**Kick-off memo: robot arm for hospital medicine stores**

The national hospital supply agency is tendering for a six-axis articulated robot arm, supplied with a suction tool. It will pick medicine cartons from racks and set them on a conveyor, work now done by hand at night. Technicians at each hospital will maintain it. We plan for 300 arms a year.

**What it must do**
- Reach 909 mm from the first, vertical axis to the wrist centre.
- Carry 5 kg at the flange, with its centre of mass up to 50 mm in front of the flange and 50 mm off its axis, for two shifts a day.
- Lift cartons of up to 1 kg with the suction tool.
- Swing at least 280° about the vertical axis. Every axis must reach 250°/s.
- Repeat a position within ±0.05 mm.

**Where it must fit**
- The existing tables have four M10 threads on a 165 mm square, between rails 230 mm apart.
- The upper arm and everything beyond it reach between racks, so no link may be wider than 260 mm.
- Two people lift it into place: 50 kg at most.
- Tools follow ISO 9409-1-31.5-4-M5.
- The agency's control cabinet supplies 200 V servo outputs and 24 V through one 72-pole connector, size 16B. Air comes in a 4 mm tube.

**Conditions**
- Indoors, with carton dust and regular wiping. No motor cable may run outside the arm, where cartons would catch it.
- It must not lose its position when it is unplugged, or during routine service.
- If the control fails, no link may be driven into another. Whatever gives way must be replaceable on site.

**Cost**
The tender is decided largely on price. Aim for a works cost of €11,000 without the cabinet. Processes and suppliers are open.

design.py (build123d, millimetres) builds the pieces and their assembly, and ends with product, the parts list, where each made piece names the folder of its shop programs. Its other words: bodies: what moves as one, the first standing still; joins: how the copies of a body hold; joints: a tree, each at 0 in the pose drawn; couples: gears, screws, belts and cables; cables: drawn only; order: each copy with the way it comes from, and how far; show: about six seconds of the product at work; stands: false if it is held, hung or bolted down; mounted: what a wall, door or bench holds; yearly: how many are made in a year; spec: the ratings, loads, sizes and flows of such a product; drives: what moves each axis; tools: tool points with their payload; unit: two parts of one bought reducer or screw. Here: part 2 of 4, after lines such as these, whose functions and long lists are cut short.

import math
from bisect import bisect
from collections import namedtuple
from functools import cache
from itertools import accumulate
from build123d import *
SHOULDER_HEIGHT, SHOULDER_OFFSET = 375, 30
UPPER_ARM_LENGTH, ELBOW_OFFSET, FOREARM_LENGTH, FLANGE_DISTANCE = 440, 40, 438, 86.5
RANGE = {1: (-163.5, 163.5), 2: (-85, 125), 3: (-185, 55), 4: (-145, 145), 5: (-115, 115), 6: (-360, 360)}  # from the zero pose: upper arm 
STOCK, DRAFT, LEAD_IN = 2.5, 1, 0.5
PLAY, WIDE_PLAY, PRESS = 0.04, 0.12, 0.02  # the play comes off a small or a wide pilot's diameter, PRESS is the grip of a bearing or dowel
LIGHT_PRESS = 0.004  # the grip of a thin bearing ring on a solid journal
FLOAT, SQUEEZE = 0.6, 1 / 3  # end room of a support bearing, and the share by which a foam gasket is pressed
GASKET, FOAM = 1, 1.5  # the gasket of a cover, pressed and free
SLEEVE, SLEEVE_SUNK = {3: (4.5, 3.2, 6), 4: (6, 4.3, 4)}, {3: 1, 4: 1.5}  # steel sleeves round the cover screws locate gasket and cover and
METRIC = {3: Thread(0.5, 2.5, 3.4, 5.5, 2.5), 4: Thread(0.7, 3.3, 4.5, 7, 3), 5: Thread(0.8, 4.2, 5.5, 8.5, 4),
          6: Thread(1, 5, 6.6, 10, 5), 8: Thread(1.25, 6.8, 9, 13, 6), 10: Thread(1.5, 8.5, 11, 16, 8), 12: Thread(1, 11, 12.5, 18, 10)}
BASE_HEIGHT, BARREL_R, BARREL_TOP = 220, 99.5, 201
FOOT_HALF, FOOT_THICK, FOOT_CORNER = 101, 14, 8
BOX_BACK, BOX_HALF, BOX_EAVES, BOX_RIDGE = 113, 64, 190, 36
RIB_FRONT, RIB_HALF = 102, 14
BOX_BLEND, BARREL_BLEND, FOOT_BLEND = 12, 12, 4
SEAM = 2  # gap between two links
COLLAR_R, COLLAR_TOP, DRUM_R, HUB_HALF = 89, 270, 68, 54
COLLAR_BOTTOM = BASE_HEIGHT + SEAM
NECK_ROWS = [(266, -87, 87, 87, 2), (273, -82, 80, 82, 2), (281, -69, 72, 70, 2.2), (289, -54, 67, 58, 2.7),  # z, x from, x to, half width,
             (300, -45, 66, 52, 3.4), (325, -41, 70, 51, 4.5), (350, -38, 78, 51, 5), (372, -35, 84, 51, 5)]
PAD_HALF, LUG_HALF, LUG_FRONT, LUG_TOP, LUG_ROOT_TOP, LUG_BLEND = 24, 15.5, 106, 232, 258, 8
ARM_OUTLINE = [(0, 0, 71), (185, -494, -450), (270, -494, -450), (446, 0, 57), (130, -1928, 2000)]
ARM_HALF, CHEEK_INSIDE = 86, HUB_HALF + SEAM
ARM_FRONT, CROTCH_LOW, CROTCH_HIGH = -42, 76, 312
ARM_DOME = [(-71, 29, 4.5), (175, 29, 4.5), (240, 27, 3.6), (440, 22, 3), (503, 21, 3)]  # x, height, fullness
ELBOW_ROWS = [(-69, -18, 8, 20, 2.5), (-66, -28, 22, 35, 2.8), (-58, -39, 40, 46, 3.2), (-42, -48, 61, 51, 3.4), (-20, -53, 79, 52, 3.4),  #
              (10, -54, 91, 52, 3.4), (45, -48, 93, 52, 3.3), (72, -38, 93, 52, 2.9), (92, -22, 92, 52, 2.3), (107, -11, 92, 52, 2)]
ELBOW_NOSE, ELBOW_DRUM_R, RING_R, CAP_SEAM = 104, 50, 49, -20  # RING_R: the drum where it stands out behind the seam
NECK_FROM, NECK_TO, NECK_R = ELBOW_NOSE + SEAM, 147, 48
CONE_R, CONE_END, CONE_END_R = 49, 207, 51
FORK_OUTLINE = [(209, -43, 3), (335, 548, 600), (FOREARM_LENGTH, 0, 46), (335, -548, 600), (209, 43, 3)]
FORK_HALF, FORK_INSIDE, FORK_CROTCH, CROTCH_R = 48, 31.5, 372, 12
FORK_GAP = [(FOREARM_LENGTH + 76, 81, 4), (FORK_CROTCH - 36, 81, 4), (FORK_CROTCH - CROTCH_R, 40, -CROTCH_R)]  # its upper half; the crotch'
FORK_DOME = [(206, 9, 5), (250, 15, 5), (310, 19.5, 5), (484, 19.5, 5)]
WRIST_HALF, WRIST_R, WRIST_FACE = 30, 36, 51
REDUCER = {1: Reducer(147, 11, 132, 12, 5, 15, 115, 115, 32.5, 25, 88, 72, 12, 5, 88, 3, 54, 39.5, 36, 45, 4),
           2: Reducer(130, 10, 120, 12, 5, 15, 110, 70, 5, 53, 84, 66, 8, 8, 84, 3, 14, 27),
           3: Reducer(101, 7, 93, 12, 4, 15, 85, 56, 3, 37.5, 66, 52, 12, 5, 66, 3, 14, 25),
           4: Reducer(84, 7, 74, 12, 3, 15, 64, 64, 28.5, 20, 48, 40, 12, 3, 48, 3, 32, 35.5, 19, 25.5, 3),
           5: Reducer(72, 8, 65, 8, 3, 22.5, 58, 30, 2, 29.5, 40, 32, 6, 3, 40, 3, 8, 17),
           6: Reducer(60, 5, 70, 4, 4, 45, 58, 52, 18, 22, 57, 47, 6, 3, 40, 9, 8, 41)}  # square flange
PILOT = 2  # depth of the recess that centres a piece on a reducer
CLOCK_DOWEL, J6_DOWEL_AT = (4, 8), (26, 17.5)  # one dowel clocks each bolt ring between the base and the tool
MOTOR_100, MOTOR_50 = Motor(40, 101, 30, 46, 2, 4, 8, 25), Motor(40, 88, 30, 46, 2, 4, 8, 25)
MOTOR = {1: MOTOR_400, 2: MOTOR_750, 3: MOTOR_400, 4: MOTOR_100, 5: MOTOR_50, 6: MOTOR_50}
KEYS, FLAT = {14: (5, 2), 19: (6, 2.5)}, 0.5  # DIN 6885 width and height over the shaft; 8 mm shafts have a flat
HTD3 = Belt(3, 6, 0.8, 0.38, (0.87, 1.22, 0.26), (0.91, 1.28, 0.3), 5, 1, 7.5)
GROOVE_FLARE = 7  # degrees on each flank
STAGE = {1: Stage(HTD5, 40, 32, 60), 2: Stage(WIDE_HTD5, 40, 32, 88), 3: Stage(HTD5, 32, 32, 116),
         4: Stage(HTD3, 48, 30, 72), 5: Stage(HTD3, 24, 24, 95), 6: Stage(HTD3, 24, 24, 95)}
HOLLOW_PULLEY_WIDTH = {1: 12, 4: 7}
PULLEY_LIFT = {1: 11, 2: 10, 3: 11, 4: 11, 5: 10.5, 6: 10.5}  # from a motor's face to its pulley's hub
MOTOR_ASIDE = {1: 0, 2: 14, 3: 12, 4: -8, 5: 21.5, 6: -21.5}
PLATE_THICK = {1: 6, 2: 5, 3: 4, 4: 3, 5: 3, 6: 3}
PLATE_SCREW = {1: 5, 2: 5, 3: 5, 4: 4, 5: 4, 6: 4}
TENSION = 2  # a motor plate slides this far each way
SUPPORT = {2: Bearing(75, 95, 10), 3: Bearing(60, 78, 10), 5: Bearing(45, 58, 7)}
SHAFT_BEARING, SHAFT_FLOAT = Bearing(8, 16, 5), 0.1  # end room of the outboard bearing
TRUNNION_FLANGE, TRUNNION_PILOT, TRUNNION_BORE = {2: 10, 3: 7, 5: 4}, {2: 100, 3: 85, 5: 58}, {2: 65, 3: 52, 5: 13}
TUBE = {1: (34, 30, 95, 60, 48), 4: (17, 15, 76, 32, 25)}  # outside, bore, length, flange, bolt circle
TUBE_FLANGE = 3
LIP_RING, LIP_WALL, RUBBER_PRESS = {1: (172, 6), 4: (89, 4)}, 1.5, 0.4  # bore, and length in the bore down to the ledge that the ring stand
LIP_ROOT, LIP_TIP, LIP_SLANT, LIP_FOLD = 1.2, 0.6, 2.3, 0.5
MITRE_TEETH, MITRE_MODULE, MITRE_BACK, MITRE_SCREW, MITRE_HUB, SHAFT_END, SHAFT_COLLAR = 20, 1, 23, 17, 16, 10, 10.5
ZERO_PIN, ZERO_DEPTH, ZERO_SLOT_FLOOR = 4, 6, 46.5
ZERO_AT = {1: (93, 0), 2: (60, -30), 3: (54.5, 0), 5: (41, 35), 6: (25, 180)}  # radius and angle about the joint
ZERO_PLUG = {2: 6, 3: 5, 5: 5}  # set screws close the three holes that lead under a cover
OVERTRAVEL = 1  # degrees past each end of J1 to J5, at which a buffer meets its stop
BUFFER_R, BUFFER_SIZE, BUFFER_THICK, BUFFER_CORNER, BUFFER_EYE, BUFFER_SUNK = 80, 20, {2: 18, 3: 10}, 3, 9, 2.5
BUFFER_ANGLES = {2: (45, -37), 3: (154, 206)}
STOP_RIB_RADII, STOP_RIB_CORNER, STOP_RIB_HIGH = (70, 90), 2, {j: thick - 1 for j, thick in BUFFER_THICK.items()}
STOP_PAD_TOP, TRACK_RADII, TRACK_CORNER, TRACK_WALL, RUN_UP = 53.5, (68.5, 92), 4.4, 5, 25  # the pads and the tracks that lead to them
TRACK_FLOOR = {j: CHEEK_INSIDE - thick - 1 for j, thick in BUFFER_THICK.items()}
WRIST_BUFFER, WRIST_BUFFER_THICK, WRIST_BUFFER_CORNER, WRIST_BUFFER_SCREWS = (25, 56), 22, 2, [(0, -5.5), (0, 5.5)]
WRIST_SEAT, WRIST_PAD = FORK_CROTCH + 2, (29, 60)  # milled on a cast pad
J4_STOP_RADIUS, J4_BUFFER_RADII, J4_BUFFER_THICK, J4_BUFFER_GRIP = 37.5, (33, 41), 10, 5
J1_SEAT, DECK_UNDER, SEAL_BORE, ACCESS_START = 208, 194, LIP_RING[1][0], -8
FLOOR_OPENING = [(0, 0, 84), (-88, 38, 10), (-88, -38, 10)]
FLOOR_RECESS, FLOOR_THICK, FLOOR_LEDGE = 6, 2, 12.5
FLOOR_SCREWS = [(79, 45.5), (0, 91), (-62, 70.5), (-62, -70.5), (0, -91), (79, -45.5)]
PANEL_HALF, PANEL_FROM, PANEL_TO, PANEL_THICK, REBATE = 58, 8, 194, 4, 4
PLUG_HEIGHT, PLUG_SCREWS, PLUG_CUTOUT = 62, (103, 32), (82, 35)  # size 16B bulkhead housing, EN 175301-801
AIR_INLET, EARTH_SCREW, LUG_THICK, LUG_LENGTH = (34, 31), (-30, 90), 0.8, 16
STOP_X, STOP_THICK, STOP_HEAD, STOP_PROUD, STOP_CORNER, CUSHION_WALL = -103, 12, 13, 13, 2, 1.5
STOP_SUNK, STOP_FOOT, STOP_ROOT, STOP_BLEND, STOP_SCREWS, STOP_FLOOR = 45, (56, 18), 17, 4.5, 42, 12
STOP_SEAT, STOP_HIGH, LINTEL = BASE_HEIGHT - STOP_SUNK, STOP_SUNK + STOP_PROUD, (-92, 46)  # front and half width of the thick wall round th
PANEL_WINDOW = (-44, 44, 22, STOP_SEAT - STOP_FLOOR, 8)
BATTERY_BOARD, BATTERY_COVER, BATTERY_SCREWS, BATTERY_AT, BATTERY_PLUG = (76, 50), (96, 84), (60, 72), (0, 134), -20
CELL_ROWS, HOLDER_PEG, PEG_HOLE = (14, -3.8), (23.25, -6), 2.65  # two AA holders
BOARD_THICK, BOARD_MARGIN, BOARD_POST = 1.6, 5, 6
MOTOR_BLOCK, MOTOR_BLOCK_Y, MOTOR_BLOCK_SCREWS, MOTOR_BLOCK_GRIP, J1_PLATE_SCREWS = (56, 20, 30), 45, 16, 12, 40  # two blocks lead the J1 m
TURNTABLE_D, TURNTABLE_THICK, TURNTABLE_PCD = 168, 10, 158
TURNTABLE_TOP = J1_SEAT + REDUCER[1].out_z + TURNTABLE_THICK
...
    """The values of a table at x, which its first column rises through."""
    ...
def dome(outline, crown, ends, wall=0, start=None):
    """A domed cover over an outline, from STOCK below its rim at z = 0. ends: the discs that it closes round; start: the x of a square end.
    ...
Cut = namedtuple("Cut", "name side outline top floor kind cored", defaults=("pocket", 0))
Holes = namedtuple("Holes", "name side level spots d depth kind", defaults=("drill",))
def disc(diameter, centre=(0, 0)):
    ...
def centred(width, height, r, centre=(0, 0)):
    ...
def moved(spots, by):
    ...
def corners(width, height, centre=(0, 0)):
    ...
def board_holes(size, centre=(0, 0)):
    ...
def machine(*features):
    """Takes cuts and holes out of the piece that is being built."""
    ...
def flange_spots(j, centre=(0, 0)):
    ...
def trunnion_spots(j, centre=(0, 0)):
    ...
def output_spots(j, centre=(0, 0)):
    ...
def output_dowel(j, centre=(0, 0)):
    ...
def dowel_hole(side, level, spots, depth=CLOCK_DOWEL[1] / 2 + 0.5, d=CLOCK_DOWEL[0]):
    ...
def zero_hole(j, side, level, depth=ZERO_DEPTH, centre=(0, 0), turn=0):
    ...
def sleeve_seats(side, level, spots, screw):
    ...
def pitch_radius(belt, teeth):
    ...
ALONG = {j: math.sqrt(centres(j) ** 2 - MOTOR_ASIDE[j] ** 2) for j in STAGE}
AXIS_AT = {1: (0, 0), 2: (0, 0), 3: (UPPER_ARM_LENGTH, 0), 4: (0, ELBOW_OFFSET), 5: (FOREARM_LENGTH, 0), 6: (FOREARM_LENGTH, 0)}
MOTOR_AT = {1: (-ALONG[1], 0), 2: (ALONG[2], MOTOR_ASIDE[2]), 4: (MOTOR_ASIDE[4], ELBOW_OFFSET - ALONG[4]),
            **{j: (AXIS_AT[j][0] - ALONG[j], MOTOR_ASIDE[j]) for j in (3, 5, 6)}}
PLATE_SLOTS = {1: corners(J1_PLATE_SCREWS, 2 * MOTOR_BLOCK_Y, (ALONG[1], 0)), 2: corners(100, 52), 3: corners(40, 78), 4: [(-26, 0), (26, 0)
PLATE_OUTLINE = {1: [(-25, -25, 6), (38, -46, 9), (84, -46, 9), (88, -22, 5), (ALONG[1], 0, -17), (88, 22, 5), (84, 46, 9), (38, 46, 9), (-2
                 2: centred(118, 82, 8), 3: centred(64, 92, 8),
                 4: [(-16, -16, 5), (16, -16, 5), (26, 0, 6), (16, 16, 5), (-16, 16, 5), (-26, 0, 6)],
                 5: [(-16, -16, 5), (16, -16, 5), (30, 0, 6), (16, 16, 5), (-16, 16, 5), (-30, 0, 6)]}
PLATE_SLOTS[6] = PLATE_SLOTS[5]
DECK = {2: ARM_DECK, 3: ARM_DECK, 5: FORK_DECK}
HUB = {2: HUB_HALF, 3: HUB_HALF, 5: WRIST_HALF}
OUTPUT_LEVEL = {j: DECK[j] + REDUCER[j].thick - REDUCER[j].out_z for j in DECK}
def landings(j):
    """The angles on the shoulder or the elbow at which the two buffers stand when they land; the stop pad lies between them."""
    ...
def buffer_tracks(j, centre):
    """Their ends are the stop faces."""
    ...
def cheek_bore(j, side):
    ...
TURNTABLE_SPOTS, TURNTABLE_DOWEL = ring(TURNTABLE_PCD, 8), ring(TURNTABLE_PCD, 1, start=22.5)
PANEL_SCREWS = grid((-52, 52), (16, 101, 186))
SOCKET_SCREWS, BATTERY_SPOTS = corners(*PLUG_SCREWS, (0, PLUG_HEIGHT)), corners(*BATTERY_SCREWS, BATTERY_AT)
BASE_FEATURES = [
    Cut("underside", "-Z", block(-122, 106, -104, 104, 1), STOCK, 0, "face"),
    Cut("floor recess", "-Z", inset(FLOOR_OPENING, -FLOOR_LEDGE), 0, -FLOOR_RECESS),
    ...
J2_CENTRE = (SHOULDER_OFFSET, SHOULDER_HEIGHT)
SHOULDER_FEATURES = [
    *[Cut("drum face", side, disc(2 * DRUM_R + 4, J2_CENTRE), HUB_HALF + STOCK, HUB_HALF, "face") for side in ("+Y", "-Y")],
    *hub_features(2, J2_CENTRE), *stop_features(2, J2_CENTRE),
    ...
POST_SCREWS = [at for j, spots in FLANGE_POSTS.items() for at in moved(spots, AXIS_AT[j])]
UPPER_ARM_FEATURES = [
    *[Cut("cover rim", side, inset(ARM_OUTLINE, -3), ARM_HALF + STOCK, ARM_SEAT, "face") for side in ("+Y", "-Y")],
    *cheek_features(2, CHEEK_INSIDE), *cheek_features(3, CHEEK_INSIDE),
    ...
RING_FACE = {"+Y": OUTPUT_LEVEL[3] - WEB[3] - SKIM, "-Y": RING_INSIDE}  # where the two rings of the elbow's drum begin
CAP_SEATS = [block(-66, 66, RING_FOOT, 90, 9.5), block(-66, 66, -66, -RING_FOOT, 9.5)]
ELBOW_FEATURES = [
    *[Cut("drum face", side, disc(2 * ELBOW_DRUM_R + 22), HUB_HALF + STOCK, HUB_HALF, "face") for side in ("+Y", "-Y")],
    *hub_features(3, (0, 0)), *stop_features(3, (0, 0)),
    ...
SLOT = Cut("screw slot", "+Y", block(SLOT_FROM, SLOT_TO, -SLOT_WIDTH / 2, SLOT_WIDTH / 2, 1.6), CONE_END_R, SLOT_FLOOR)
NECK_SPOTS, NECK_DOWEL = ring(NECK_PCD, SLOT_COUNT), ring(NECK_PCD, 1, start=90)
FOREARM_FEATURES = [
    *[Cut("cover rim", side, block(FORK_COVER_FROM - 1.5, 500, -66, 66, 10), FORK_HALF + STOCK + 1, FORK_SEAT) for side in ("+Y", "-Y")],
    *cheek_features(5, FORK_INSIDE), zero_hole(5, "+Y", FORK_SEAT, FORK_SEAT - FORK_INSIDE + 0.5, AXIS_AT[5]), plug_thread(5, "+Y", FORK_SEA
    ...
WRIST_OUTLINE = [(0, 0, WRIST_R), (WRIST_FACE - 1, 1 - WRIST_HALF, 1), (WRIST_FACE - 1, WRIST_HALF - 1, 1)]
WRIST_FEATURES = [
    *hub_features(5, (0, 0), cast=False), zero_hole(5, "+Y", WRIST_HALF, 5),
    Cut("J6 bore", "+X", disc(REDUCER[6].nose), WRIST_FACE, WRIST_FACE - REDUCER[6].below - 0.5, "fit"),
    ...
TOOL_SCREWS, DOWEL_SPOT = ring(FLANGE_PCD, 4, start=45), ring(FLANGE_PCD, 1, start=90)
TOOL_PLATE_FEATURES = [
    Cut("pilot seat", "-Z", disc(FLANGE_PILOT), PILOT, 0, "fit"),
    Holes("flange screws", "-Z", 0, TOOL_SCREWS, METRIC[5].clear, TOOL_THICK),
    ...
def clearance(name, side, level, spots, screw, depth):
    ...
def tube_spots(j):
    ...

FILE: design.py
TURNTABLE_HOLES = [clearance("output screws", "+Z", TURNTABLE_THICK, output_spots(1), 5, TURNTABLE_THICK),
                   clearance("shoulder screws", "+Z", TURNTABLE_THICK, TURNTABLE_SPOTS, 5, TURNTABLE_THICK + PILOT),
                   dowel_hole("+Z", TURNTABLE_THICK, output_dowel(1), TURNTABLE_THICK + 0.5, CLOCK_DOWEL[0] - PRESS),
                   dowel_hole("+Z", TURNTABLE_THICK, TURNTABLE_DOWEL, d=CLOCK_DOWEL[0] - PRESS),
                   Holes("tube threads", "+Z", TURNTABLE_THICK, tube_spots(1), 3, TURNTABLE_THICK, "tap through")]
NECK_WEB = ELBOW_NOSE + REDUCER[4].out_z
NECK_HOLES = [clearance("output screws", "+Z", NECK_WEB + WEB[4], output_spots(4), 3, WEB[4]),
              dowel_hole("+Z", NECK_WEB + WEB[4], output_dowel(4), WEB[4] + 0.5, CLOCK_DOWEL[0] - PRESS), dowel_hole("+Z", NECK_TO, NECK_DOWEL, d=CLOCK_DOWEL[0] - PRESS),
              Holes("tube threads", "+Z", NECK_WEB + WEB[4], tube_spots(4), 3, WEB[4], "tap through"),
              Holes("J4 stop thread", "-Z", PILOT - NECK_WEB, [(0, -J4_STOP_RADIUS)], 5, 11.5, "tap"),
              Holes("forearm threads", "+Z", NECK_TO, NECK_SPOTS, 5, 14, "tap")]
NECK_SLOT = Cut("J4 zero slot", "-X", centred(ZERO_PIN, 2 * ZERO_DEPTH + ZERO_PIN, 1.9, (0, NECK_FROM)), CONE_R, ZERO_SLOT_FLOOR)
FLANGE_SINK = 3.5
FLANGE_HOLES = [clearance("output screws", "+Z", -FLANGE_STEP, output_spots(6), 3, FLANGE_THICK - FLANGE_STEP),
                Holes("counterbores", "+Z", -FLANGE_STEP, output_spots(6), 6, FLANGE_SINK, "sink"),
                dowel_hole("+Z", -FLANGE_STEP, output_dowel(6), FLANGE_THICK - SKIM, CLOCK_DOWEL[0] - PRESS), zero_hole(6, "+Z", -FLANGE_STEP, FLANGE_THICK - SKIM),
                Holes("tool threads", "+Z", 0, TOOL_SCREWS, 5, 8.5, "tap"),
                Holes("dowel hole", "+Z", 0, DOWEL_SPOT, DOWEL, 7, "ream")]


def trunnion_holes(j):
    thick = TRUNNION_FLANGE[j]
    holes = [clearance("flange screws", "-Z", thick, trunnion_spots(j), REDUCER[j].screw, thick)]
    if j in FLANGE_POSTS:
        holes.append(Holes("post threads", "-Z", thick, FLANGE_POSTS[j], 4, thick, "tap through"))
    if j == 2:  # the zero pin passes through the thread of its plug
        holes.append(Holes("J2 plug thread", "-Z", thick, [polar(ZERO_AT[2][0], -ZERO_AT[2][1])], ZERO_PLUG[2], thick, "tap through"))
    return holes


def tube_holes(j):
    return [clearance("flange screws", "+Z", TUBE_FLANGE, tube_spots(j), 3, TUBE_FLANGE)]


def pulley_holes(j):
    thick = HOLLOW_PULLEY_WIDTH[j] - PILOT
    return [clearance("input screws", "-Z", thick, ring(REDUCER[j].in_pcd, 6), REDUCER[j].in_screw, thick)]


# ---------------------------------------------------------------- outer bodies of the castings, with their machining stock
UPRIGHT = Plane((0, 0, 0), (0, 0, 1), (0, 1, 0))  # rows that rise along z


def stop_pad(j, centre):
    """The pad on a hub's right flank, with stock on its two stop faces"""
    outline = sector(centre, *landings(j), (TRACK_RADII[0] - 8, TRACK_RADII[1] + 3), SKIM - BUFFER_SIZE / 2)
    drafted("-Y", (RING_INSIDE, inset(outline, -lean(STOP_PAD_TOP - RING_INSIDE, 3 * DRAFT))), (STOP_PAD_TOP, outline))


def pad_backing(j, centre):
    """Takes the thicker wall behind a stop pad and its tracks out of a core."""
    first, last = landings(j)
    prism("-Y", sector(centre, first - RUN_UP, last + RUN_UP, (RING_INSIDE, TRACK_RADII[1] + TRACK_WALL), BUFFER_SIZE / 2 + TRACK_WALL), RING_INSIDE, COLLAR_R, mode=Mode.SUBTRACT)
    if TRACK_FLOOR[j] < RING_INSIDE:
        for track in buffer_tracks(j, centre):
            prism("-Y", inset(track.outline, -TRACK_WALL), track.floor - TRACK_WALL, COLLAR_R, mode=Mode.SUBTRACT)


def spur(radius, reach, half, corner, blend):
    """Outline of a spur on +u, whose flanks blend into a circle about the origin."""
    root = math.sqrt((radius + blend - 0.1) ** 2 - (half + blend) ** 2)
    inside = polar(radius - 2, math.degrees(math.atan2(half + blend, root)), aside=3)
    return both_hands([(reach - corner, half - corner, corner), (root, half + blend, -blend), (*inside, 1)])


@cache
def base_body():
    top, low = BASE_HEIGHT + STOCK, -STOCK
    barrel = [(0, BARREL_R), (BARREL_TOP, BARREL_R - lean(BARREL_TOP)), (top, COLLAR_R)]
    gable = [(low, BOX_HALF + 1), (BOX_EAVES, BOX_HALF + 1 - lean(BOX_EAVES - low)), (top, BOX_RIDGE)]
    box = drafted("+Z", *[(z, spur(*between(barrel, z), BOX_BACK + 2 + lean(top - z), *between(gable, z), 3, BOX_BLEND)) for z in (low, BOX_EAVES, BARREL_TOP, top)], mode=Mode.PRIVATE)
    with BuildPart() as body:
        prism("+Z", block(-FOOT_HALF, FOOT_HALF, -FOOT_HALF, FOOT_HALF, FOOT_CORNER), low, FOOT_THICK + FOOT_BLEND + 1, taper=2 * DRAFT)
        cove = block(BARREL_R - lean(2 * FOOT_THICK), 2 * FOOT_HALF, FOOT_THICK, 2 * FOOT_THICK, FOOT_BLEND)
        revolve(Plane.XZ * wrap(cove), Axis.Z, mode=Mode.SUBTRACT)
        turned((0, 0), *((r, z) for z, r in barrel), (0, top))
        fillet(body.edges().filter_by(GeomType.CIRCLE).filter_by_position(Axis.Z, BARREL_TOP - 1, BARREL_TOP + 1), BARREL_BLEND)
        add(Rot(0, 0, 180) * box)
        prism("+Z", block(70, RIB_FRONT, -RIB_HALF, RIB_HALF, 8), low, top, taper=DRAFT)
    return body.part


def stop_lug():
    """Its top slopes up into the thick ring of the collar, and its flanks blend into the skirt"""
    low = COLLAR_BOTTOM - STOCK + 1.5
    with BuildPart() as lug:
        parted([(COLLAR_R - 6, low + 2, 2), (LUG_FRONT - 2, low + 2, 2), (LUG_FRONT - 4, LUG_TOP - 2, 4), (COLLAR_R - 6, LUG_ROOT_TOP, 2)], PAD_HALF)
        prism("+Z", spur(COLLAR_R, LUG_FRONT + 3, LUG_HALF, 1, LUG_BLEND), low - 1, COLLAR_TOP, mode=Mode.INTERSECT)
    return lug.part


@cache
def shoulder_body():
    low = COLLAR_BOTTOM - STOCK
    with BuildPart() as body:
        reach = HUB_HALF + STOCK
        turned((0, -reach), (DRUM_R - lean(reach), -reach), (DRUM_R, 0), (DRUM_R - lean(reach), reach), (0, reach), at=facing("+Y", 0, SHOULDER_OFFSET, SHOULDER_HEIGHT))
        fillet([edge for edge in body.edges().filter_by(GeomType.CIRCLE) if abs(edge.center().Y) > HUB_HALF], 7)
        add(sculpted(NECK_ROWS, UPRIGHT))
        turned((0, low), (COLLAR_R, low), (COLLAR_R, COLLAR_TOP - 3), (COLLAR_R - 1, COLLAR_TOP - 1), (COLLAR_R - 12, COLLAR_TOP + 5), (0, COLLAR_TOP + 5))
        prism("+Y", block(-PAD_HALF, PAD_HALF, low + 1, COLLAR_TOP - 4, 3), COLLAR_R - 8, COLLAR_R + 2, taper=2 * DRAFT)  # pad of the zero plate
        add(stop_lug())
        stop_pad(2, J2_CENTRE)
    return body.part


@cache
def upper_arm_body():
    with BuildPart() as body:
        parted(ARM_OUTLINE, ARM_HALF + STOCK)
    return body.part


@cache
def upper_arm_gaps():
    """The room between the cheeks at both ends, and the shallow bed along the front that joins them."""
    bridge = [(CROTCH_HIGH - 20, ARM_FRONT + 20, -20), (CROTCH_LOW + 14, ARM_FRONT + 14, -14)]
    outline = [(-90, -90, 12), (522, -90, 12), (522, 90, 12), (CROTCH_HIGH + 12, 90, 12), *bridge, (CROTCH_LOW - 12, 90, 12), (-90, 90, 12)]
    with BuildPart() as gaps:
        prism("+Y", outline, -CHEEK_INSIDE, CHEEK_INSIDE)
        fillet([edge for face in gaps.faces().filter_by(Axis.Y) for edge in face.edges()], 6)
        for j, angles in BUFFER_ANGLES.items():  # a rib on the right cheek backs up each pair of buffers
            rib = sector(AXIS_AT[j], *sorted(angles), STOP_RIB_RADII, -BUFFER_SIZE / 2, STOP_RIB_CORNER)
            prism("-Y", rib, CHEEK_INSIDE - STOP_RIB_HIGH[j], CHEEK_INSIDE + 1, mode=Mode.SUBTRACT)
    return gaps.part


@cache
def elbow_skin():
    return sculpted(ELBOW_ROWS, Plane.XZ, count=24)


@cache
def elbow_body():
    with BuildPart() as body:
        add(elbow_skin())
        parted(block(CAP_SEAM - SKIM - 1.5, ELBOW_NOSE + 1.5, -80, 120, 3), 60, mode=Mode.INTERSECT)
        parted([(0, 0, ELBOW_DRUM_R - lean(HUB_HALF + STOCK))], HUB_HALF + STOCK)
        prism("-Y", [(0, ELBOW_DRUM_R - 8, 6), (0, ZERO_AT[3][0], 6)], RING_INSIDE, HUB_HALF + STOCK, taper=2 * DRAFT)  # boss of the zero hole
        stop_pad(3, (0, 0))
    return body.part


@cache
def forearm_body():
    with BuildPart() as body:
        turned((0, NECK_TO - STOCK - 1), (CONE_R, NECK_TO - STOCK + 1), (CONE_END_R, CONE_END), (CONE_END_R - 8, CONE_END + 6), (0, CONE_END + 6), at=facing("+X", 0))
        parted(FORK_OUTLINE, FORK_HALF + STOCK + 1)
    return body.part


@cache
def forearm_gap():
    with BuildPart() as gap:
        prism("+Y", both_hands(FORK_GAP), -FORK_INSIDE, FORK_INSIDE)
        fillet([edge for face in gap.faces().filter_by(Axis.Y) for edge in face.edges()], 3)
        prism("+X", centred(*WRIST_PAD, 3), FORK_CROTCH, WRIST_SEAT + SKIM, taper=2 * DRAFT, mode=Mode.SUBTRACT)
    return gap.part


# ---------------------------------------------------------------- cored rooms and moulded pockets of the castings
PRINT = 25  # a core runs this far past the casting


@cache
def base_room():
    with BuildPart() as room:
        bore = REDUCER[1].body / 2 - STOCK
        turned((0, 20), (86, 20), (92, 27), (89.5, DECK_UNDER - 12), (78, DECK_UNDER), (bore, DECK_UNDER), (bore, BASE_HEIGHT + PRINT), (0, BASE_HEIGHT + PRINT))
        drafted("+Z", (20, block(-99, -40, -57, 57, 5)), (DECK_UNDER - 4, block(-99, -40, -54, 54, 5)))
        prism("+Z", FLOOR_OPENING, -PRINT, 21)
        prism("-X", block(*PANEL_WINDOW), 90, BOX_BACK + PRINT)
        prism("+Z", block(-BOX_BACK, LINTEL[0], -LINTEL[1], LINTEL[1], 4), PANEL_WINDOW[3], DECK_UNDER, mode=Mode.SUBTRACT)
    return room.part


@cache
def base_well():
    with BuildPart() as well:
        prism("+Z", disc(SEAL_BORE - 3 * STOCK), BASE_HEIGHT + STOCK, J1_SEAT + STOCK, taper=3 * DRAFT)
    return well.part


def hub_mouths(j):
    """Radii of the holes that are cast in a hub's left and right side."""
    return REDUCER[j].body / 2 - 1.5, SUPPORT[j].od / 2 - 4.5


def hub_core(j, centre):
    """The part of a core that runs through a hub from side to side."""
    end, face, (left, right) = HUB_HALF + PRINT, OUTPUT_LEVEL[j], hub_mouths(j)
    turned((0, -end), (right, -end), (right, face - WEB[j] - SKIM), (16, face - WEB[j] - SKIM), (16, face + PILOT + SKIM), (left, face + PILOT + SKIM), (left, end), (0, end),
           at=facing("+Y", 0, *centre))


@cache
def shoulder_room():
    inside = OUTPUT_LEVEL[2] - WEB[2] - SKIM
    with BuildPart() as room:
        add(sculpted([(256, -70, 70, 70, 2), (268, -69, 69, 69, 2), (280, -56, 62, 58, 2.2), (290, -43, 59, 48, 2.7), (305, -36, 58, 44, 3.4), (345, -31, 66, 43, 4.5)], UPRIGHT, count=14))
        for start, end in ((inside, HUB_HALF), (-HUB_HALF, -RING_INSIDE)):
            prism("+Y", disc(2 * DRUM_R - 8, J2_CENTRE), start, end, mode=Mode.SUBTRACT)
        pad_backing(2, J2_CENTRE)
        prism("+Y", disc(2 * DRUM_R - 14, J2_CENTRE), -RING_INSIDE, inside)
        hub_core(2, J2_CENTRE)
        skirt = TURNTABLE_D / 2 - STOCK
        turned((0, COLLAR_BOTTOM - PRINT), (skirt, COLLAR_BOTTOM - PRINT), (skirt, TURNTABLE_TOP - STOCK), (72, TURNTABLE_TOP - STOCK), (72, 261), (0, 261))
    return room.part


def side_pocket(outline, floor, top, screws, boss):
    """The pockets under both covers of a fork, with a boss for each screw."""
    with BuildPart() as pocket:
        drafted("+Y", (floor, outline), (top, inset(outline, -lean(top - floor, 2 * DRAFT))))
        for at in screws:
            prism("+Y", disc(boss, at), floor, top, taper=2 * DRAFT, mode=Mode.SUBTRACT)
        largest = pocket.solids().sort_by(SortBy.VOLUME)[-1]
    return [largest, largest.mirror(Plane.XZ)]


@cache
def upper_arm_pockets():
    return side_pocket(inset(ARM_OUTLINE, ARM_RIM), ARM_DECK + SKIM, ARM_HALF + STOCK, ARM_SCREWS, 10.5)


def cored_bore(j, side="+Y"):
    return disc(cheek_bore(j, side) - 2 * STOCK, AXIS_AT[j])


def motor_window(j, spare=0):
    return centred(MOTOR[j].frame + 2 * TENSION + 2, MOTOR[j].frame + 3 + spare, 5, MOTOR_AT[j] if not spare else (MOTOR_AT[j][0], 0))


@cache
def upper_arm_room():
    with BuildPart() as room:
        prism("+Y", ARM_ROOM, -CHEEK_INSIDE, CHEEK_INSIDE)
        for j in (2, 3):
            prism("+Y", motor_window(j), 0, ARM_HALF)
            for side in ("+Y", "-Y"):
                prism(side, cored_bore(j, side), HUB_HALF, ARM_HALF)
        prism("-Y", block(*ARM_WINDOW), 0, ARM_HALF)
        prism("-Z", block(*HATCH_WINDOW), 0, -ARM_FRONT)
    return room.part


@cache
def elbow_room():
    with BuildPart() as room:
        add(sculpted(hollow(ELBOW_ROWS, ELBOW_WALL)[3:], Plane.XZ, count=16))
        split(bisect_by=Plane.YZ.offset(ELBOW_NOSE - 10), keep=Keep.BOTTOM)
        for y0, y1 in ((13, 60), (-60, -29)):  # ledges of the J4 motor plate
            prism("+X", block(y0, y1, -17, 1, 3), J4_LEDGE - SKIM, J4_LEDGE + 15, mode=Mode.SUBTRACT)
        for y, z in CAP_SCREWS:
            prism("+X", [(y, z, 5.5), (y, 1.5 * z, 5.5)], CAP_SEAM - SKIM, CAP_SEAM + 14, mode=Mode.SUBTRACT)
        prism("+X", moved([(0, 0, 6), (-25, 0, 6)], ELBOW_CLIP_AT), ELBOW_CLIP_X - SKIM, ELBOW_CLIP_X + 12, mode=Mode.SUBTRACT)
        for at in LOAD_THREADS:
            prism("+Z", disc(10, at), LOAD_PAD, ELBOW_TOP, mode=Mode.SUBTRACT)
        pad_backing(3, (0, 0))
        prism("-X", block(-58, 58, -62, 88, 3), SKIM - CAP_SEAM, ELBOW_DRUM_R + PRINT)
        for side, face in RING_FACE.items():
            prism(side, disc(2 * RING_R), face, 60, mode=Mode.SUBTRACT)
        hub_core(3, (0, 0))
        prism("+X", disc(REDUCER[4].body - 2 * STOCK, AXIS_AT[4]), ELBOW_NOSE - 12, ELBOW_NOSE + PRINT)
    return room.part


@cache
def forearm_pockets():
    return side_pocket(FORK_POCKET, FORK_DECK + SKIM, FORK_HALF + STOCK + 1, [*FORK_SCREWS, polar(*ZERO_AT[5], AXIS_AT[5])], 8.5)


FORK_OPENINGS = [block(*FORK_WINDOW), motor_window(5, spare=2 * MOTOR_ASIDE[5]), cored_bore(5)]


@cache
def forearm_room():
    with BuildPart() as room:
        turned((0, NECK_TO - PRINT), (30, NECK_TO - PRINT), (30, SLOT_FROM), (38, SLOT_FROM), (43, SLOT_FROM + 5), (44, SLOT_TO - 10), (30, CONE_END), (0, CONE_END), at=facing("+X", 0))
        for k in range(SLOT_COUNT):  # ribs behind the screw slots
            prism("+X", [(*ring(d, SLOT_COUNT)[k], 11) for d in (84, 120)], SLOT_FROM - 1, CONE_END, mode=Mode.SUBTRACT)
        prism("+Y", FORK_ROOM, -FORK_INSIDE, FORK_INSIDE)
        prism("+Z", block(248, 303, -40, 40, 4), PORT_INSIDE, 60, mode=Mode.SUBTRACT)  # pad of the ports
        for window in FORK_OPENINGS:
            prism("+Y", window, -FORK_HALF - 10, FORK_HALF + 10)
    return room.part


# ---------------------------------------------------------------- links and covers
def make_base():
    with BuildPart() as base:
        add(base_body())
        add([base_well(), base_room()], mode=Mode.SUBTRACT)
        machine(*BASE_FEATURES)
    return base.part


def make_shoulder():
    with BuildPart() as shoulder:
        add(shoulder_body())
        add(shoulder_room(), mode=Mode.SUBTRACT)
        machine(*SHOULDER_FEATURES)
    return shoulder.part


def make_upper_arm():
    with BuildPart() as arm:
        add(upper_arm_body())
        for room in (upper_arm_gaps(), upper_arm_pockets(), upper_arm_room()):
            add(room, mode=Mode.SUBTRACT)
        machine(*UPPER_ARM_FEATURES)
    return arm.part


COVER_SCREWS = ARM_SCREWS + POST_SCREWS


def cover_features(hand):
    spots = [(x, hand * y) for x, y in COVER_SCREWS]
    return [Cut("rim", "-Z", block(-80, 510, -80, 80, 1), STOCK + 1, 0, "face"),
            clearance("cover screws", "-Z", 0, spots, 4, COVER_GRIP),
            sleeve_seats("-Z", 0, spots, 4),  # left bare here and in the arm, so that the sleeves earth the cover
            Holes("counterbores", "+Z", 28, spots, 8, 28 - COVER_GRIP, "sink")]


@cache
def arm_cover_body():
    return dome(ARM_OUTLINE, ARM_DOME, ARM_OUTLINE[::3])

@cache
def arm_cover_room():
    with BuildPart() as room:
        add(dome(ARM_OUTLINE, ARM_DOME, ARM_OUTLINE[::3], COVER_WALL))
        for x, y in COVER_SCREWS:  # each boss runs out into the wall
            out = Vector(max(x - ARM_OUTLINE[3][0], 0), y).normalized() * 14
            prism("+Z", [(x, y, 5.5), (x + out.X, y + out.Y, 7)], -STOCK - 2, 30, taper=-3 * DRAFT, mode=Mode.SUBTRACT)
    return room.part


@cache
def make_right_arm_cover():
    with BuildPart() as cover:
        add(arm_cover_body())
        add(arm_cover_room(), mode=Mode.SUBTRACT)
        machine(*cover_features(1))
    return cover.part


def make_left_arm_cover():
    with BuildPart() as cover:
        mirror(make_right_arm_cover(), Plane.XZ)
    return cover.part


def make_elbow_housing():
    with BuildPart() as elbow:
        add(elbow_body())
        add(elbow_room(), mode=Mode.SUBTRACT)
        machine(*ELBOW_FEATURES)
    return elbow.part


def screw_wells(side, level, spots, grip, high):
    """The pins of a mould: those that form the sleeves' holes from the rim's side, and those that form the wells for the heads."""
    r = SLEEVE[3][0] / 2 + 0.1
    return [[turned(*shape, at=facing(side, level, *at), mode=Mode.PRIVATE) for at in spots]
            for shape in ([(0, -1), (r, -1), (r, grip), (0, grip)], [(0, grip), (3, grip), (3 + lean(high - grip), high), (0, high)])]


def elbow_cap_pins():
    return screw_wells("-X", CAP_GAP - CAP_SEAM, CAP_SCREWS, CAP_GRIP, 50)


@cache
def elbow_cap_hollow():
    return sculpted([(x + CAP_WALL * (x < -60), *rest) for x, *rest in ELBOW_ROWS[:2]] + hollow(ELBOW_ROWS, CAP_WALL)[2:6], Plane.XZ, count=18)


@cache
def elbow_cap_room():
    with BuildPart() as room:
        add(elbow_cap_hollow())
        ribs = [[(y, z, RIB / 2), (y, 1.5 * z, RIB / 2)] for y, z in (*CAP_SCREWS, CAP_GATE)]
        for outline in (*(disc(9, at) for at in CAP_SCREWS), *ribs):
            prism("-X", outline, -CAP_SEAM - 2, 80, taper=-DRAFT, mode=Mode.SUBTRACT)
    return room.part


def elbow_cap_notches(gap=CAP_GAP):
    """They follow the two rings of the drum."""
    return [prism(side, disc(2 * (RING_R + gap)), face - gap, 60, mode=Mode.PRIVATE) for side, face in RING_FACE.items()]


def make_elbow_cap():
    with BuildPart() as cap:
        add(elbow_skin())
        split(bisect_by=Plane.YZ.offset(CAP_SEAM - CAP_GAP), keep=Keep.BOTTOM)
        for room in (elbow_cap_room(), elbow_cap_notches(), *elbow_cap_pins()):
            add(room, mode=Mode.SUBTRACT)
    return cap.part


def behind_seam(gap):
    """The room behind the elbow housing, a gap away from its seat and its rings."""
    with BuildPart() as room:
        prism("-X", block(-58, 58, -62, 88, 3), gap - CAP_SEAM, 80)
        add(elbow_cap_notches(gap), mode=Mode.SUBTRACT)
    return room.part


def make_cap_seal():
    """Foam tape all round the cap's rim, over the seat and the rings"""
    squeeze = CAP_TAPE - CAP_GAP
    free, pressed = behind_seam(-squeeze), behind_seam(CAP_GAP)
    with BuildPart() as seal:
        add(free)
        for outline in CAP_SEATS:
            prism("-X", inset(outline, -squeeze), -CAP_SEAM - squeeze, ELBOW_DRUM_R)
        add(pressed, mode=Mode.SUBTRACT)
        add(elbow_skin(), mode=Mode.INTERSECT)
        add(elbow_cap_hollow(), mode=Mode.SUBTRACT)
    return seal.part


NECK_MOUTH, NECK_LEDGE = LIP_RING[4][0] / 2, NECK_FROM + LIP_RING[4][1]
NECK_PROFILE = [(TUBE[4][0] / 2 + 0.1, NECK_WEB), (REDUCER[4].out_d / 2, NECK_WEB), (REDUCER[4].out_d / 2, NECK_WEB - PILOT + LEAD_IN), (REDUCER[4].out_d / 2 + LEAD_IN, NECK_WEB - PILOT),
                (NECK_MOUTH - LIP_WALL, NECK_WEB - PILOT), (NECK_MOUTH - LIP_WALL, NECK_LEDGE), (NECK_MOUTH, NECK_LEDGE), (NECK_MOUTH, NECK_FROM + LEAD_IN), (NECK_MOUTH + LEAD_IN, NECK_FROM),
                (NECK_R, NECK_FROM), (CONE_R, NECK_TO), ((NECK_SPIGOT - WIDE_PLAY) / 2, NECK_TO),
                ((NECK_SPIGOT - WIDE_PLAY) / 2, NECK_TO + SPIGOT_LENGTH - LEAD_IN), (NECK_SPIGOT / 2 - LEAD_IN, NECK_TO + SPIGOT_LENGTH),
                (NECK_BORE / 2, NECK_TO + SPIGOT_LENGTH), (NECK_BORE / 2, NECK_WEB + WEB[4]), (TUBE[4][0] / 2 + 0.1, NECK_WEB + WEB[4])]


def make_forearm_neck():
    with BuildPart() as neck:
        turned(*NECK_PROFILE)
        machine(*NECK_HOLES, NECK_SLOT)
    return neck.part


def make_forearm():
    with BuildPart() as forearm:
        add(forearm_body())
        for room in (forearm_gap(), forearm_pockets(), forearm_room()):
            add(room, mode=Mode.SUBTRACT)
        machine(*FOREARM_FEATURES)
        slot = prism(SLOT.side, SLOT.outline, SLOT.floor, SLOT.top + 1, mode=Mode.PRIVATE)
        add([Rot(360 * k / SLOT_COUNT, 0, 0) * slot for k in range(SLOT_COUNT)], mode=Mode.SUBTRACT)
    return forearm.part


def fork_cover_pins():
    return screw_wells("+Z", 0, FORK_SCREWS, FORK_GRIP, 20)


@cache
def fork_cover_dome(wall=0):
    with BuildPart() as body:
        add(dome(FORK_OUTLINE, FORK_DOME, FORK_OUTLINE[2:3], wall, FORK_COVER_FROM + wall - 1))
        split(bisect_by=Plane((FORK_COVER_FROM + wall, 0, 0), z_dir=(1, 0, -lean(1, 2 * DRAFT))))
    return body.part


@cache
def fork_cover_room():
    with BuildPart() as room:
        add(fork_cover_dome(FORK_WALL))
        for x, y in FORK_SCREWS:
            out = (Vector(-1, 0) if x < FORK_WINDOW[0] else Vector(max(x - FOREARM_LENGTH, 0), y).normalized()) * 10
            prism("+Z", [(x, y, 4.5), (x + out.X, y + out.Y, 5)], -STOCK - 2, 20, taper=-DRAFT, mode=Mode.SUBTRACT)
        prism("+Z", [(FORK_COVER_FROM, 0, RIB / 2), (*FORK_GATE, RIB / 2)], -STOCK - 2, 20, taper=-DRAFT, mode=Mode.SUBTRACT)
        end_wall = room.faces().filter_by(GeomType.PLANE).filter_by_position(Axis.X, FORK_COVER_FROM, FORK_COVER_FROM + FORK_WALL + 1)
        fillet(end_wall.edges().filter_by_position(Axis.Z, 0, 20), FORK_WALL / 2)
    return room.part


def make_fork_cover():
    with BuildPart() as cover:
        add(fork_cover_dome())
        split(bisect_by=Plane.XY)
        for room in (fork_cover_room(), *fork_cover_pins()):
            add(room, mode=Mode.SUBTRACT)
    return cover.part


def make_wrist_body():
    with BuildPart() as wrist:
        prism("+Y", WRIST_OUTLINE, -WRIST_HALF, WRIST_HALF)
        chamfer([edge for face in wrist.faces().filter_by(Axis.Y) for edge in face.edges()], LEAD_IN)
        machine(*WRIST_FEATURES)
    return wrist.part


# ---------------------------------------------------------------- turned pieces
def recess(diameter, z, toward):
    """Corners of a pilot recess whose floor lies at z, from the floor out to its mouth."""
    return [(diameter / 2, z), (diameter / 2, z + toward * (PILOT - LEAD_IN)), (diameter / 2 + LEAD_IN, z + toward * PILOT)]


def rim(diameter, z0, z1):
    """Corners of an outer face with both edges broken."""
    return [(diameter / 2 - LEAD_IN, z0), (diameter / 2, z0 + LEAD_IN), (diameter / 2, z1 - LEAD_IN), (diameter / 2 - LEAD_IN, z1)]


def spigot(diameter, z0, z1):
    """Corners of an outer face from its root to its lead-in."""
    return [(diameter / 2, z0), (diameter / 2, z1 - math.copysign(LEAD_IN, z1 - z0)), (diameter / 2 - LEAD_IN, z1)]


TURNTABLE_PROFILE = [(TUBE[1][0] / 2 + 0.1, 0), *recess(REDUCER[1].out_d, 0, -1), *rim(TURNTABLE_D - WIDE_PLAY, -PILOT, TURNTABLE_THICK), (TUBE[1][0] / 2 + 0.1, TURNTABLE_THICK)]
FLANGE_PROFILE = [(7, -FLANGE_THICK), *recess(REDUCER[6].out_d, -FLANGE_THICK, -1), *rim(FLANGE_D, -FLANGE_THICK - PILOT, -FLANGE_STEP),
                  *spigot(FLANGE_PILOT - PLAY / 2, -FLANGE_STEP, 0), (FLANGE_RECESS / 2 + LEAD_IN, 0), (FLANGE_RECESS / 2, -LEAD_IN), (FLANGE_RECESS / 2, -RECESS_DEPTH), (7, -RECESS_DEPTH)]
SHAFT_D, SHAFT_JOURNAL, SHAFT_SEAT = SHAFT_BEARING.bore - PLAY / 4, SHAFT_BEARING.bore + LIGHT_PRESS, FORK_DECK + TRUNNION_FLANGE[5]  # gear and pulley slide on; the inner rings are pressed on a k5 seat
BEARING_SPACER = (10, 8.1, SHAFT_SEAT - MITRE_BACK - 2 * SHAFT_BEARING.width)  # outside, bore and length, between the inner rings
SHAFT_PULLEY, SHAFT_TIP = FORK_DECK + PULLEY_LIFT[6], FORK_DECK + MOTOR_50.reach
SHAFT_PROFILE = [(0, SHAFT_END), (SHAFT_D / 2 - LEAD_IN, SHAFT_END), (SHAFT_D / 2, SHAFT_END + LEAD_IN), (SHAFT_D / 2, MITRE_BACK), (SHAFT_JOURNAL / 2, MITRE_BACK + LEAD_IN),
                 (SHAFT_JOURNAL / 2, SHAFT_SEAT), (SHAFT_COLLAR / 2, SHAFT_SEAT), (SHAFT_COLLAR / 2, SHAFT_PULLEY), *spigot(SHAFT_D, SHAFT_PULLEY, SHAFT_TIP), (0, SHAFT_TIP)]
SHAFT_FLATS = [Cut("flat for a set screw", "+X", block(-9, 9, z - 2.25, z + 2.25, 2.1), 5, 4 - FLAT) for z in (MITRE_SCREW, SHAFT_PULLEY + HTD3.hub / 2)]
STEM_PROFILE = [(2.5, STEM_TOP), (4.2, STEM_TOP), (5, STEM_TOP + 0.8), (5, TOOL_THICK), (STEM_D / 2, TOOL_THICK), (STEM_D / 2, STEM_STEP), *spigot(12, STEM_STEP + 1, STEM_END), (2.5, STEM_END)]
STEM_PORT = 8


def trunnion_profile(j):
    """z = 0 seats on the cheek, and the journal points along +z."""
    unit, bearing, thick, bore = REDUCER[j], SUPPORT[j], TRUNNION_FLANGE[j], TRUNNION_BORE[j] / 2
    abutment = DECK[j] - HUB[j]
    pilot, end = abutment - (2 if j == 5 else 4), abutment + bearing.width
    journal = bearing.bore + (LIGHT_PRESS if j == 5 else PRESS)
    outside = [*rim(unit.od, -thick, 0), *spigot(TRUNNION_PILOT[j] - WIDE_PLAY, 0, pilot), (bearing.bore / 2 + 2, pilot), (bearing.bore / 2 + 2, abutment), *spigot(journal, abutment, end)]
    if j != 5:  # flared mouths for the harness
        return [(bore, 3 - thick), (bore + 3, -thick), *outside, (bore + 1.5, end), (bore, end - 1.5)]
    seat, width = (SHAFT_BEARING.od + PLAY / 4) / 2, SHAFT_BEARING.width  # G6: both outer rings slide, and the inboard one takes the gear's thrust
    floor = width + SHAFT_FLOAT - thick
    return [(bore, floor), (seat, floor), (seat, LEAD_IN - thick), (seat + LEAD_IN, -thick), *outside,
            (seat + LEAD_IN, end), (seat, end - LEAD_IN), (seat, end - width), (bore, end - width)]


def tube_profile(j):
    outside, bore, length, flange, _ = TUBE[j]
    return [(bore / 2, LEAD_IN - length), (bore / 2 + LEAD_IN, -length), (outside / 2 - 0.3, -length), (outside / 2, 0.3 - length), (outside / 2, 0), (flange / 2, 0), (flange / 2, TUBE_FLANGE),
            (bore / 2 + 1.5, TUBE_FLANGE), (bore / 2, TUBE_FLANGE - 1.5)]


def tip_radius(belt, teeth):
    return round(pitch_radius(belt, teeth) - belt.land, 2)


def hollow_pulley_profile(j):
    """Its one flange is on the reducer's side."""
    unit, tip, low, top = REDUCER[j], tip_radius(*STAGE[j][:2]), PILOT - HOLLOW_PULLEY_WIDTH[j], PILOT + STAGE[j].belt.rim
    return [(unit.bore / 2, low), (tip, low), (tip, PILOT), (tip + 2, PILOT), (tip + 2, top), (unit.shaft / 2 + LEAD_IN, top), (unit.shaft / 2, top - LEAD_IN), (unit.shaft / 2, 0), (unit.bore / 2, 0)]


def groove(belt, teeth):
    """One HTD tooth gap on +x, as three discs of the pulley's outline: a tip radius, the round bottom and the other tip radius."""
    tip, (r, depth, edge) = tip_radius(belt, teeth), belt.groove
    root = tip - depth + r
    aside = r + edge - root * math.sin(math.radians(GROOVE_FLARE))
    x, y = polar(math.sqrt((tip - edge + 0.01) ** 2 - aside ** 2), GROOVE_FLARE, aside=aside)
    return [(x, -y, edge), (root, 0, -r), (x, y, edge)]


def grooves(belt, teeth, start, end):
    toothed = [(*polar(x, 360 * k / teeth, aside=y), r) for k in range(teeth) for x, y, r in groove(belt, teeth)]
    gaps = wrap(disc(2 * tip_radius(belt, teeth) + 2)) - wrap(toothed)
    extrude(view("+Z", start) * gaps, end - start, dir=way("+Z"), mode=Mode.SUBTRACT)


def make_lip_ring(j):
    """Moulded. Its sleeve is pressed dry into a bore below z = 0, down onto a ledge; the thin, greased lip slants out across the seam, and the next link folds it by LIP_FOLD."""
    bore, length = LIP_RING[j]
    inside, outside, tip = bore / 2 - LIP_WALL, bore / 2 + RUBBER_PRESS, SEAM + LIP_FOLD
    with BuildPart() as seal:
        turned((inside, -length), (outside - LEAD_IN, -length), (outside, LEAD_IN - length), (outside, 0),
               (inside + LIP_ROOT, 0), (inside + LIP_SLANT + LIP_TIP, tip - LIP_TIP), (inside + LIP_SLANT, tip), (inside, 0))
    return seal.part


def make_turntable():
    with BuildPart() as table:
        turned(*TURNTABLE_PROFILE)
        machine(*TURNTABLE_HOLES)
    return table.part


def make_trunnion(j):
    with BuildPart() as trunnion:
        turned(*trunnion_profile(j))
        machine(*trunnion_holes(j))
    return trunnion.part


def make_cable_tube(j):
    with BuildPart() as tube:
        turned(*tube_profile(j))
        machine(*tube_holes(j))
    return tube.part


def make_hollow_pulley(j):
    with BuildPart() as pulley:
        turned(*hollow_pulley_profile(j))
        grooves(*STAGE[j][:2], PILOT - HOLLOW_PULLEY_WIDTH[j], PILOT)
        machine(*pulley_holes(j))
    return pulley.part


def make_cross_shaft():
    with BuildPart() as shaft:
        turned(*SHAFT_PROFILE)
        machine(*SHAFT_FLATS)
    return shaft.part


def make_tool_flange():
    with BuildPart() as flange:
        turned(*FLANGE_PROFILE)
        machine(*FLANGE_HOLES)
    return flange.part


def make_cup_stem():
    with BuildPart() as stem:
        turned(*STEM_PROFILE)
        machine(Holes("fitting thread", "-Z", -STEM_TOP, [(0, 0)], 6, STEM_PORT), Holes("cup thread", "+Z", STEM_END, [(0, 0)], 6, STEM_PORT))
    return stem.part


# ---------------------------------------------------------------- milled and flat pieces
MOTOR_BLOCK_SPOTS = ring(MOTOR_BLOCK_SCREWS, 2)
MOTOR_BLOCK_HOLES = [clearance("block screws", "+Z", MOTOR_BLOCK[2], MOTOR_BLOCK_SPOTS, 5, MOTOR_BLOCK[2]),
                     Holes("counterbores", "+Z", MOTOR_BLOCK[2], MOTOR_BLOCK_SPOTS, 9.5, MOTOR_BLOCK[2] - MOTOR_BLOCK_GRIP, "sink"),
                     Holes("plate threads", "+Z", MOTOR_BLOCK[2], ring(J1_PLATE_SCREWS, 2), 5, 11, "tap")]


BUFFER_OUTLINE = centred(BUFFER_SIZE, BUFFER_SIZE, BUFFER_CORNER)


def buffer_holes(j):
    thick = BUFFER_THICK[j]
    return [clearance("screw hole", "+Z", thick, [(0, 0)], 5, thick), Holes("counterbore", "+Z", thick, [(0, 0)], BUFFER_EYE, BUFFER_SUNK, "sink")]


def make_buffer(j):
    with BuildPart() as buffer:
        prism("+Z", BUFFER_OUTLINE, 0, BUFFER_THICK[j])
        machine(*buffer_holes(j))
    return buffer.part


def wrist_buffer_outline():
    """In the forearm's x and z. Its slopes lie flat on the wrist body's flanks."""
    r, edge, top = WRIST_BUFFER_CORNER, WRIST_BUFFER[1] / 2 - WRIST_BUFFER_CORNER, WRIST_SEAT + WRIST_BUFFER_THICK - WRIST_BUFFER_CORNER
    u, v = arcs(WRIST_OUTLINE)[0][0]
    cos, sin = polar(1, math.degrees(math.atan2(v, u)) + RANGE[5][1] + OVERTRAVEL)
    return both_hands([(top, (WRIST_R + r - (top - FOREARM_LENGTH) * cos) / sin, r), (FOREARM_LENGTH + (WRIST_R + r - edge * sin) / cos, edge, r), (WRIST_SEAT + r, edge, r)])


WRIST_BUFFER_HOLES = [Holes("sleeve holes", "+X", WRIST_SEAT + WRIST_BUFFER_THICK, WRIST_BUFFER_SCREWS, SLEEVE[4][0] + 0.1, WRIST_BUFFER_THICK),
                      Holes("counterbores", "+X", WRIST_SEAT + WRIST_BUFFER_THICK, WRIST_BUFFER_SCREWS, 9.5, WRIST_BUFFER_THICK - SLEEVE[4][2], "sink")]


def make_wrist_buffer():
    with BuildPart() as buffer:
        prism("+Y", wrist_buffer_outline(), -WRIST_BUFFER[0] / 2, WRIST_BUFFER[0] / 2)
        machine(*WRIST_BUFFER_HOLES)
    return buffer.part


def cushion_corner(x, r=1):
    """The flanks of the J1 stop's cushion lie flat on the shoulder's lug."""
    angle = math.radians(180 - RANGE[1][1] - OVERTRAVEL)
    x -= math.copysign(r, x)
    return x, -(STOP_X + x) * math.tan(angle) - (LUG_HALF + r) / math.cos(angle), r


CUSHION_OUTLINE = both_hands([cushion_corner(end * (STOP_THICK / 2 + CUSHION_WALL)) for end in (1, -1)])
CUSHION_SKIRT = centred(STOP_THICK + 2 * CUSHION_WALL, STOP_FOOT[0] + 4, STOP_BLEND)  # covers the stop's pocket
CUSHION_WINDOW = Cut("window", "+Z", inset(centred(STOP_THICK, STOP_HEAD, STOP_CORNER), -PLAY), STOP_PROUD, -0.3)


def make_stop_cushion():
    with BuildPart() as cushion:
        prism("+Z", CUSHION_SKIRT, 0, CUSHION_WALL)
        prism("+Z", CUSHION_OUTLINE, 0, STOP_PROUD)
        machine(CUSHION_WINDOW)
    return cushion.part


def make_motor_block():
    with BuildPart() as bar:
        with BuildSketch():
            Rectangle(*MOTOR_BLOCK[:2])
        extrude(amount=MOTOR_BLOCK[2])
        machine(*MOTOR_BLOCK_HOLES)
    return bar.part


BAR_THREADS = [Holes("foot thread", "-Z", 0, [(0, 0)], 4, 11.5, "tap"), Holes("clip thread", "+X", BAR_SIZE / 2, [(0, BAR_LENGTH - BAR_SIZE / 2)], 4, BAR_SIZE, "tap through")]


def make_clip_bar():
    with BuildPart() as bar:
        with BuildSketch():
            Rectangle(BAR_SIZE, BAR_SIZE)
        extrude(amount=BAR_LENGTH)
        machine(*BAR_THREADS)
    return bar.part


def make_tool_plate():
    with BuildPart() as plate:
        prism("+Z", TOOL_OUTLINE, -PILOT, TOOL_THICK)
        machine(*TOOL_PLATE_FEATURES)
    return plate.part


Blank = namedtuple("Blank", "thick outline windows threads", defaults=([],))


def screw_holes(spots, screw):
    return [disc(METRIC[screw].clear, at) for at in spots]


def tapped(thick, spots, screw):
    return Holes("threads", "+Z", thick, spots, screw, thick, "tap through")


def motor_spots(motor):
    return ring(motor.pcd, motor.count, start=45)


def motor_plate(j):
    motor, r = MOTOR[j], METRIC[PLATE_SCREW[j]].clear / 2
    du, dv = (0, TENSION) if j == 4 else (TENSION, 0)
    slots = [[(u - du, v - dv, r), (u + du, v + dv, r)] for u, v in PLATE_SLOTS[j]]
    bar = screw_holes(moved([BAR_AT], (ALONG[1], 0)), 4) if j == 1 else []
    return Blank(PLATE_THICK[j], PLATE_OUTLINE[j], [*slots, *bar, disc(motor.pilot + 0.3)], [tapped(PLATE_THICK[j], motor_spots(motor), motor.screw)])


STOP_FLANK = [(STOP_FOOT[0] / 2, 0.5, 0.5), (STOP_FOOT[0] / 2, STOP_FOOT[1] - 0.5, 0.5), (STOP_ROOT / 2 + STOP_BLEND, STOP_FOOT[1] + STOP_BLEND, -STOP_BLEND),
              (STOP_HEAD / 2 + STOP_BLEND, STOP_SUNK - 1, -STOP_BLEND), (STOP_HEAD / 2 - 0.5, STOP_HIGH - 0.5, 0.5)]
STOP_BLANK = Blank(STOP_THICK, [*STOP_FLANK, *((-x, y, r) for x, y, r in STOP_FLANK[::-1])], [])
STOP_MIDDLE = (0, STOP_THICK / 2)
STOP_ENDS = [Cut("foot", "-Y", centred(STOP_FOOT[0], STOP_THICK, STOP_BLEND, STOP_MIDDLE), 0, -STOP_FOOT[1] - 1, "outline"),  # milled round, to fit pocket and cushion
             Cut("head", "+Y", centred(STOP_HEAD, STOP_THICK, STOP_CORNER, STOP_MIDDLE), STOP_HIGH, STOP_SUNK - 0.5, "outline")]
STOP_HOLES = [clearance("foot screws", "-Y", 0, ring(STOP_SCREWS, 2, STOP_MIDDLE), 6, STOP_FOOT[1]), Holes("cushion thread", "+Y", STOP_HIGH, [STOP_MIDDLE], 8, 12.5, "tap")]
PANEL_OUTLINE = block(-PANEL_HALF, PANEL_HALF, PANEL_FROM, PANEL_TO, 6)
BATTERY_WINDOW = inset(centred(*BATTERY_BOARD, 1, BATTERY_AT), -2)
FLOOR_PLATE = Blank(FLOOR_THICK, inset(FLOOR_OPENING, 0.5 - FLOOR_LEDGE), screw_holes(FLOOR_SCREWS, 4))
CONNECTOR_PANEL = Blank(PANEL_THICK, PANEL_OUTLINE, [*screw_holes(PANEL_SCREWS, 4), centred(*PLUG_CUTOUT, 3, (0, PLUG_HEIGHT)), BATTERY_WINDOW],
                        [tapped(PANEL_THICK, BATTERY_SPOTS, 3), tapped(PANEL_THICK, [*SOCKET_SCREWS, EARTH_SCREW], 4), tapped(PANEL_THICK, [AIR_INLET], 12)])
PANEL_SEAL, FLOOR_SEAL = (Blank(FOAM, inset(window, 0.3 - REBATE), [window]) for window in (block(*PANEL_WINDOW), FLOOR_OPENING))
ARM_SEAL_WINDOW = [(min(x, UPPER_ARM_LENGTH), z, r) for x, z, r in inset(ARM_OUTLINE, ARM_SEAL_WIDTH)]
ARM_SEAL = Blank(FOAM, inset(ARM_OUTLINE, 0.3), [*(disc(SLEEVE[4][0], at) for at in ARM_SCREWS), *(disc(8.5, at) for at in POST_SCREWS), ARM_SEAL_WINDOW])
FORK_SEAL = Blank(FOAM, inset(FORK_OUTLINE, 0.3), [*(disc(SLEEVE[3][0], at) for at in FORK_SCREWS), FORK_SEAL_WINDOW])
BATTERY_PLATE = Blank(PANEL_THICK, centred(*BATTERY_COVER, 6, BATTERY_AT), screw_holes(BATTERY_SPOTS, 3), [tapped(PANEL_THICK, board_holes(BATTERY_BOARD, BATTERY_AT), 3)])
HATCH_PLATE = Blank(HATCH_THICK, HATCH, screw_holes(HATCH_SCREWS, 3))
HATCH_SEAL, BATTERY_SEAL = (Blank(round(SPACER / (1 - SQUEEZE)), outline, [*(disc(SPACER_D, at) for at in spots), window])
                            for outline, spots, window in ((inset(HATCH, -2), HATCH_SCREWS, block(*HATCH_WINDOW)), (BATTERY_PLATE.outline, BATTERY_SPOTS, BATTERY_WINDOW)))
ZERO_MARK = Blank(ZERO_PLATE[2], centred(*ZERO_PLATE[:2], 2), [*screw_holes(ZERO_SCREWS, 3), *(disc(2, at) for at in ZERO_DOTS)])
J4_BUFFER_SPOTS = flange_spots(4)[2:4]  # at 75 and 105 degrees
J4_BUFFER_PAST = polar(J4_STOP_RADIUS, 165 - RANGE[4][1] - OVERTRAVEL)[1] - METRIC[5].head / 2  # from each screw to the end that the stop screw's head meets
J4_BUFFER = Blank(J4_BUFFER_THICK, sector((0, 0), 75, 105, J4_BUFFER_RADII, J4_BUFFER_PAST, 1.5), screw_holes(J4_BUFFER_SPOTS, 3),
                  [Holes("counterbores", "+Z", J4_BUFFER_THICK, J4_BUFFER_SPOTS, 6, J4_BUFFER_THICK - J4_BUFFER_GRIP, "sink")])


def make_flat(blank):
    with BuildPart() as flat:
        prism("+Z", blank.outline, 0, blank.thick)
        for window in blank.windows:
            prism("+Z", window, 0, blank.thick, mode=Mode.SUBTRACT)
        machine(*blank.threads)
    return flat.part


def make_stop_block():
    waste = [prism(end.side, inset(end.outline, -3), end.floor, end.top, mode=Mode.PRIVATE) - prism(end.side, end.outline, end.floor, end.top, mode=Mode.PRIVATE) for end in STOP_ENDS]
    with BuildPart() as stop:
        prism("+Z", STOP_BLANK.outline, 0, STOP_THICK)
        add(waste, mode=Mode.SUBTRACT)
        machine(*STOP_HOLES)
    return stop.part


def make_board(size, cell_rows=()):
    with BuildPart() as board:
        with BuildSketch():
            Rectangle(*size)
            with Locations(*board_holes(size)):
                Circle(1.6, mode=Mode.SUBTRACT)
            for y in cell_rows:
                with Locations(*((end * HOLDER_PEG[0], y + end * HOLDER_PEG[1]) for end in (1, -1))):
                    Circle(PEG_HOLE / 2, mode=Mode.SUBTRACT)
        extrude(amount=BOARD_THICK)
    return board.part

def housing_threads(j):
    unit = REDUCER[j]
    if j in FLANGE_POSTS:
        return [Holes("cover posts", "-Z", 0, FLANGE_POSTS[j], 4, unit.thick)]
    return [Holes("block threads", "-Z", unit.below, corners(MOTOR_BLOCK_SCREWS, 2 * MOTOR_BLOCK_Y), 5, 10)] if j == 1 else []


def output_threads(j):
    return Holes("output threads", "+Z", REDUCER[j].out_z, output_spots(j), REDUCER[j].out_screw, 2.5 * REDUCER[j].out_screw + 0.5)


def input_threads(j):
    unit = REDUCER[j]
    return [Holes("input threads", "-Z", unit.reach, ring(unit.in_pcd, 6), unit.in_screw, 6.6)] if unit.bore else []
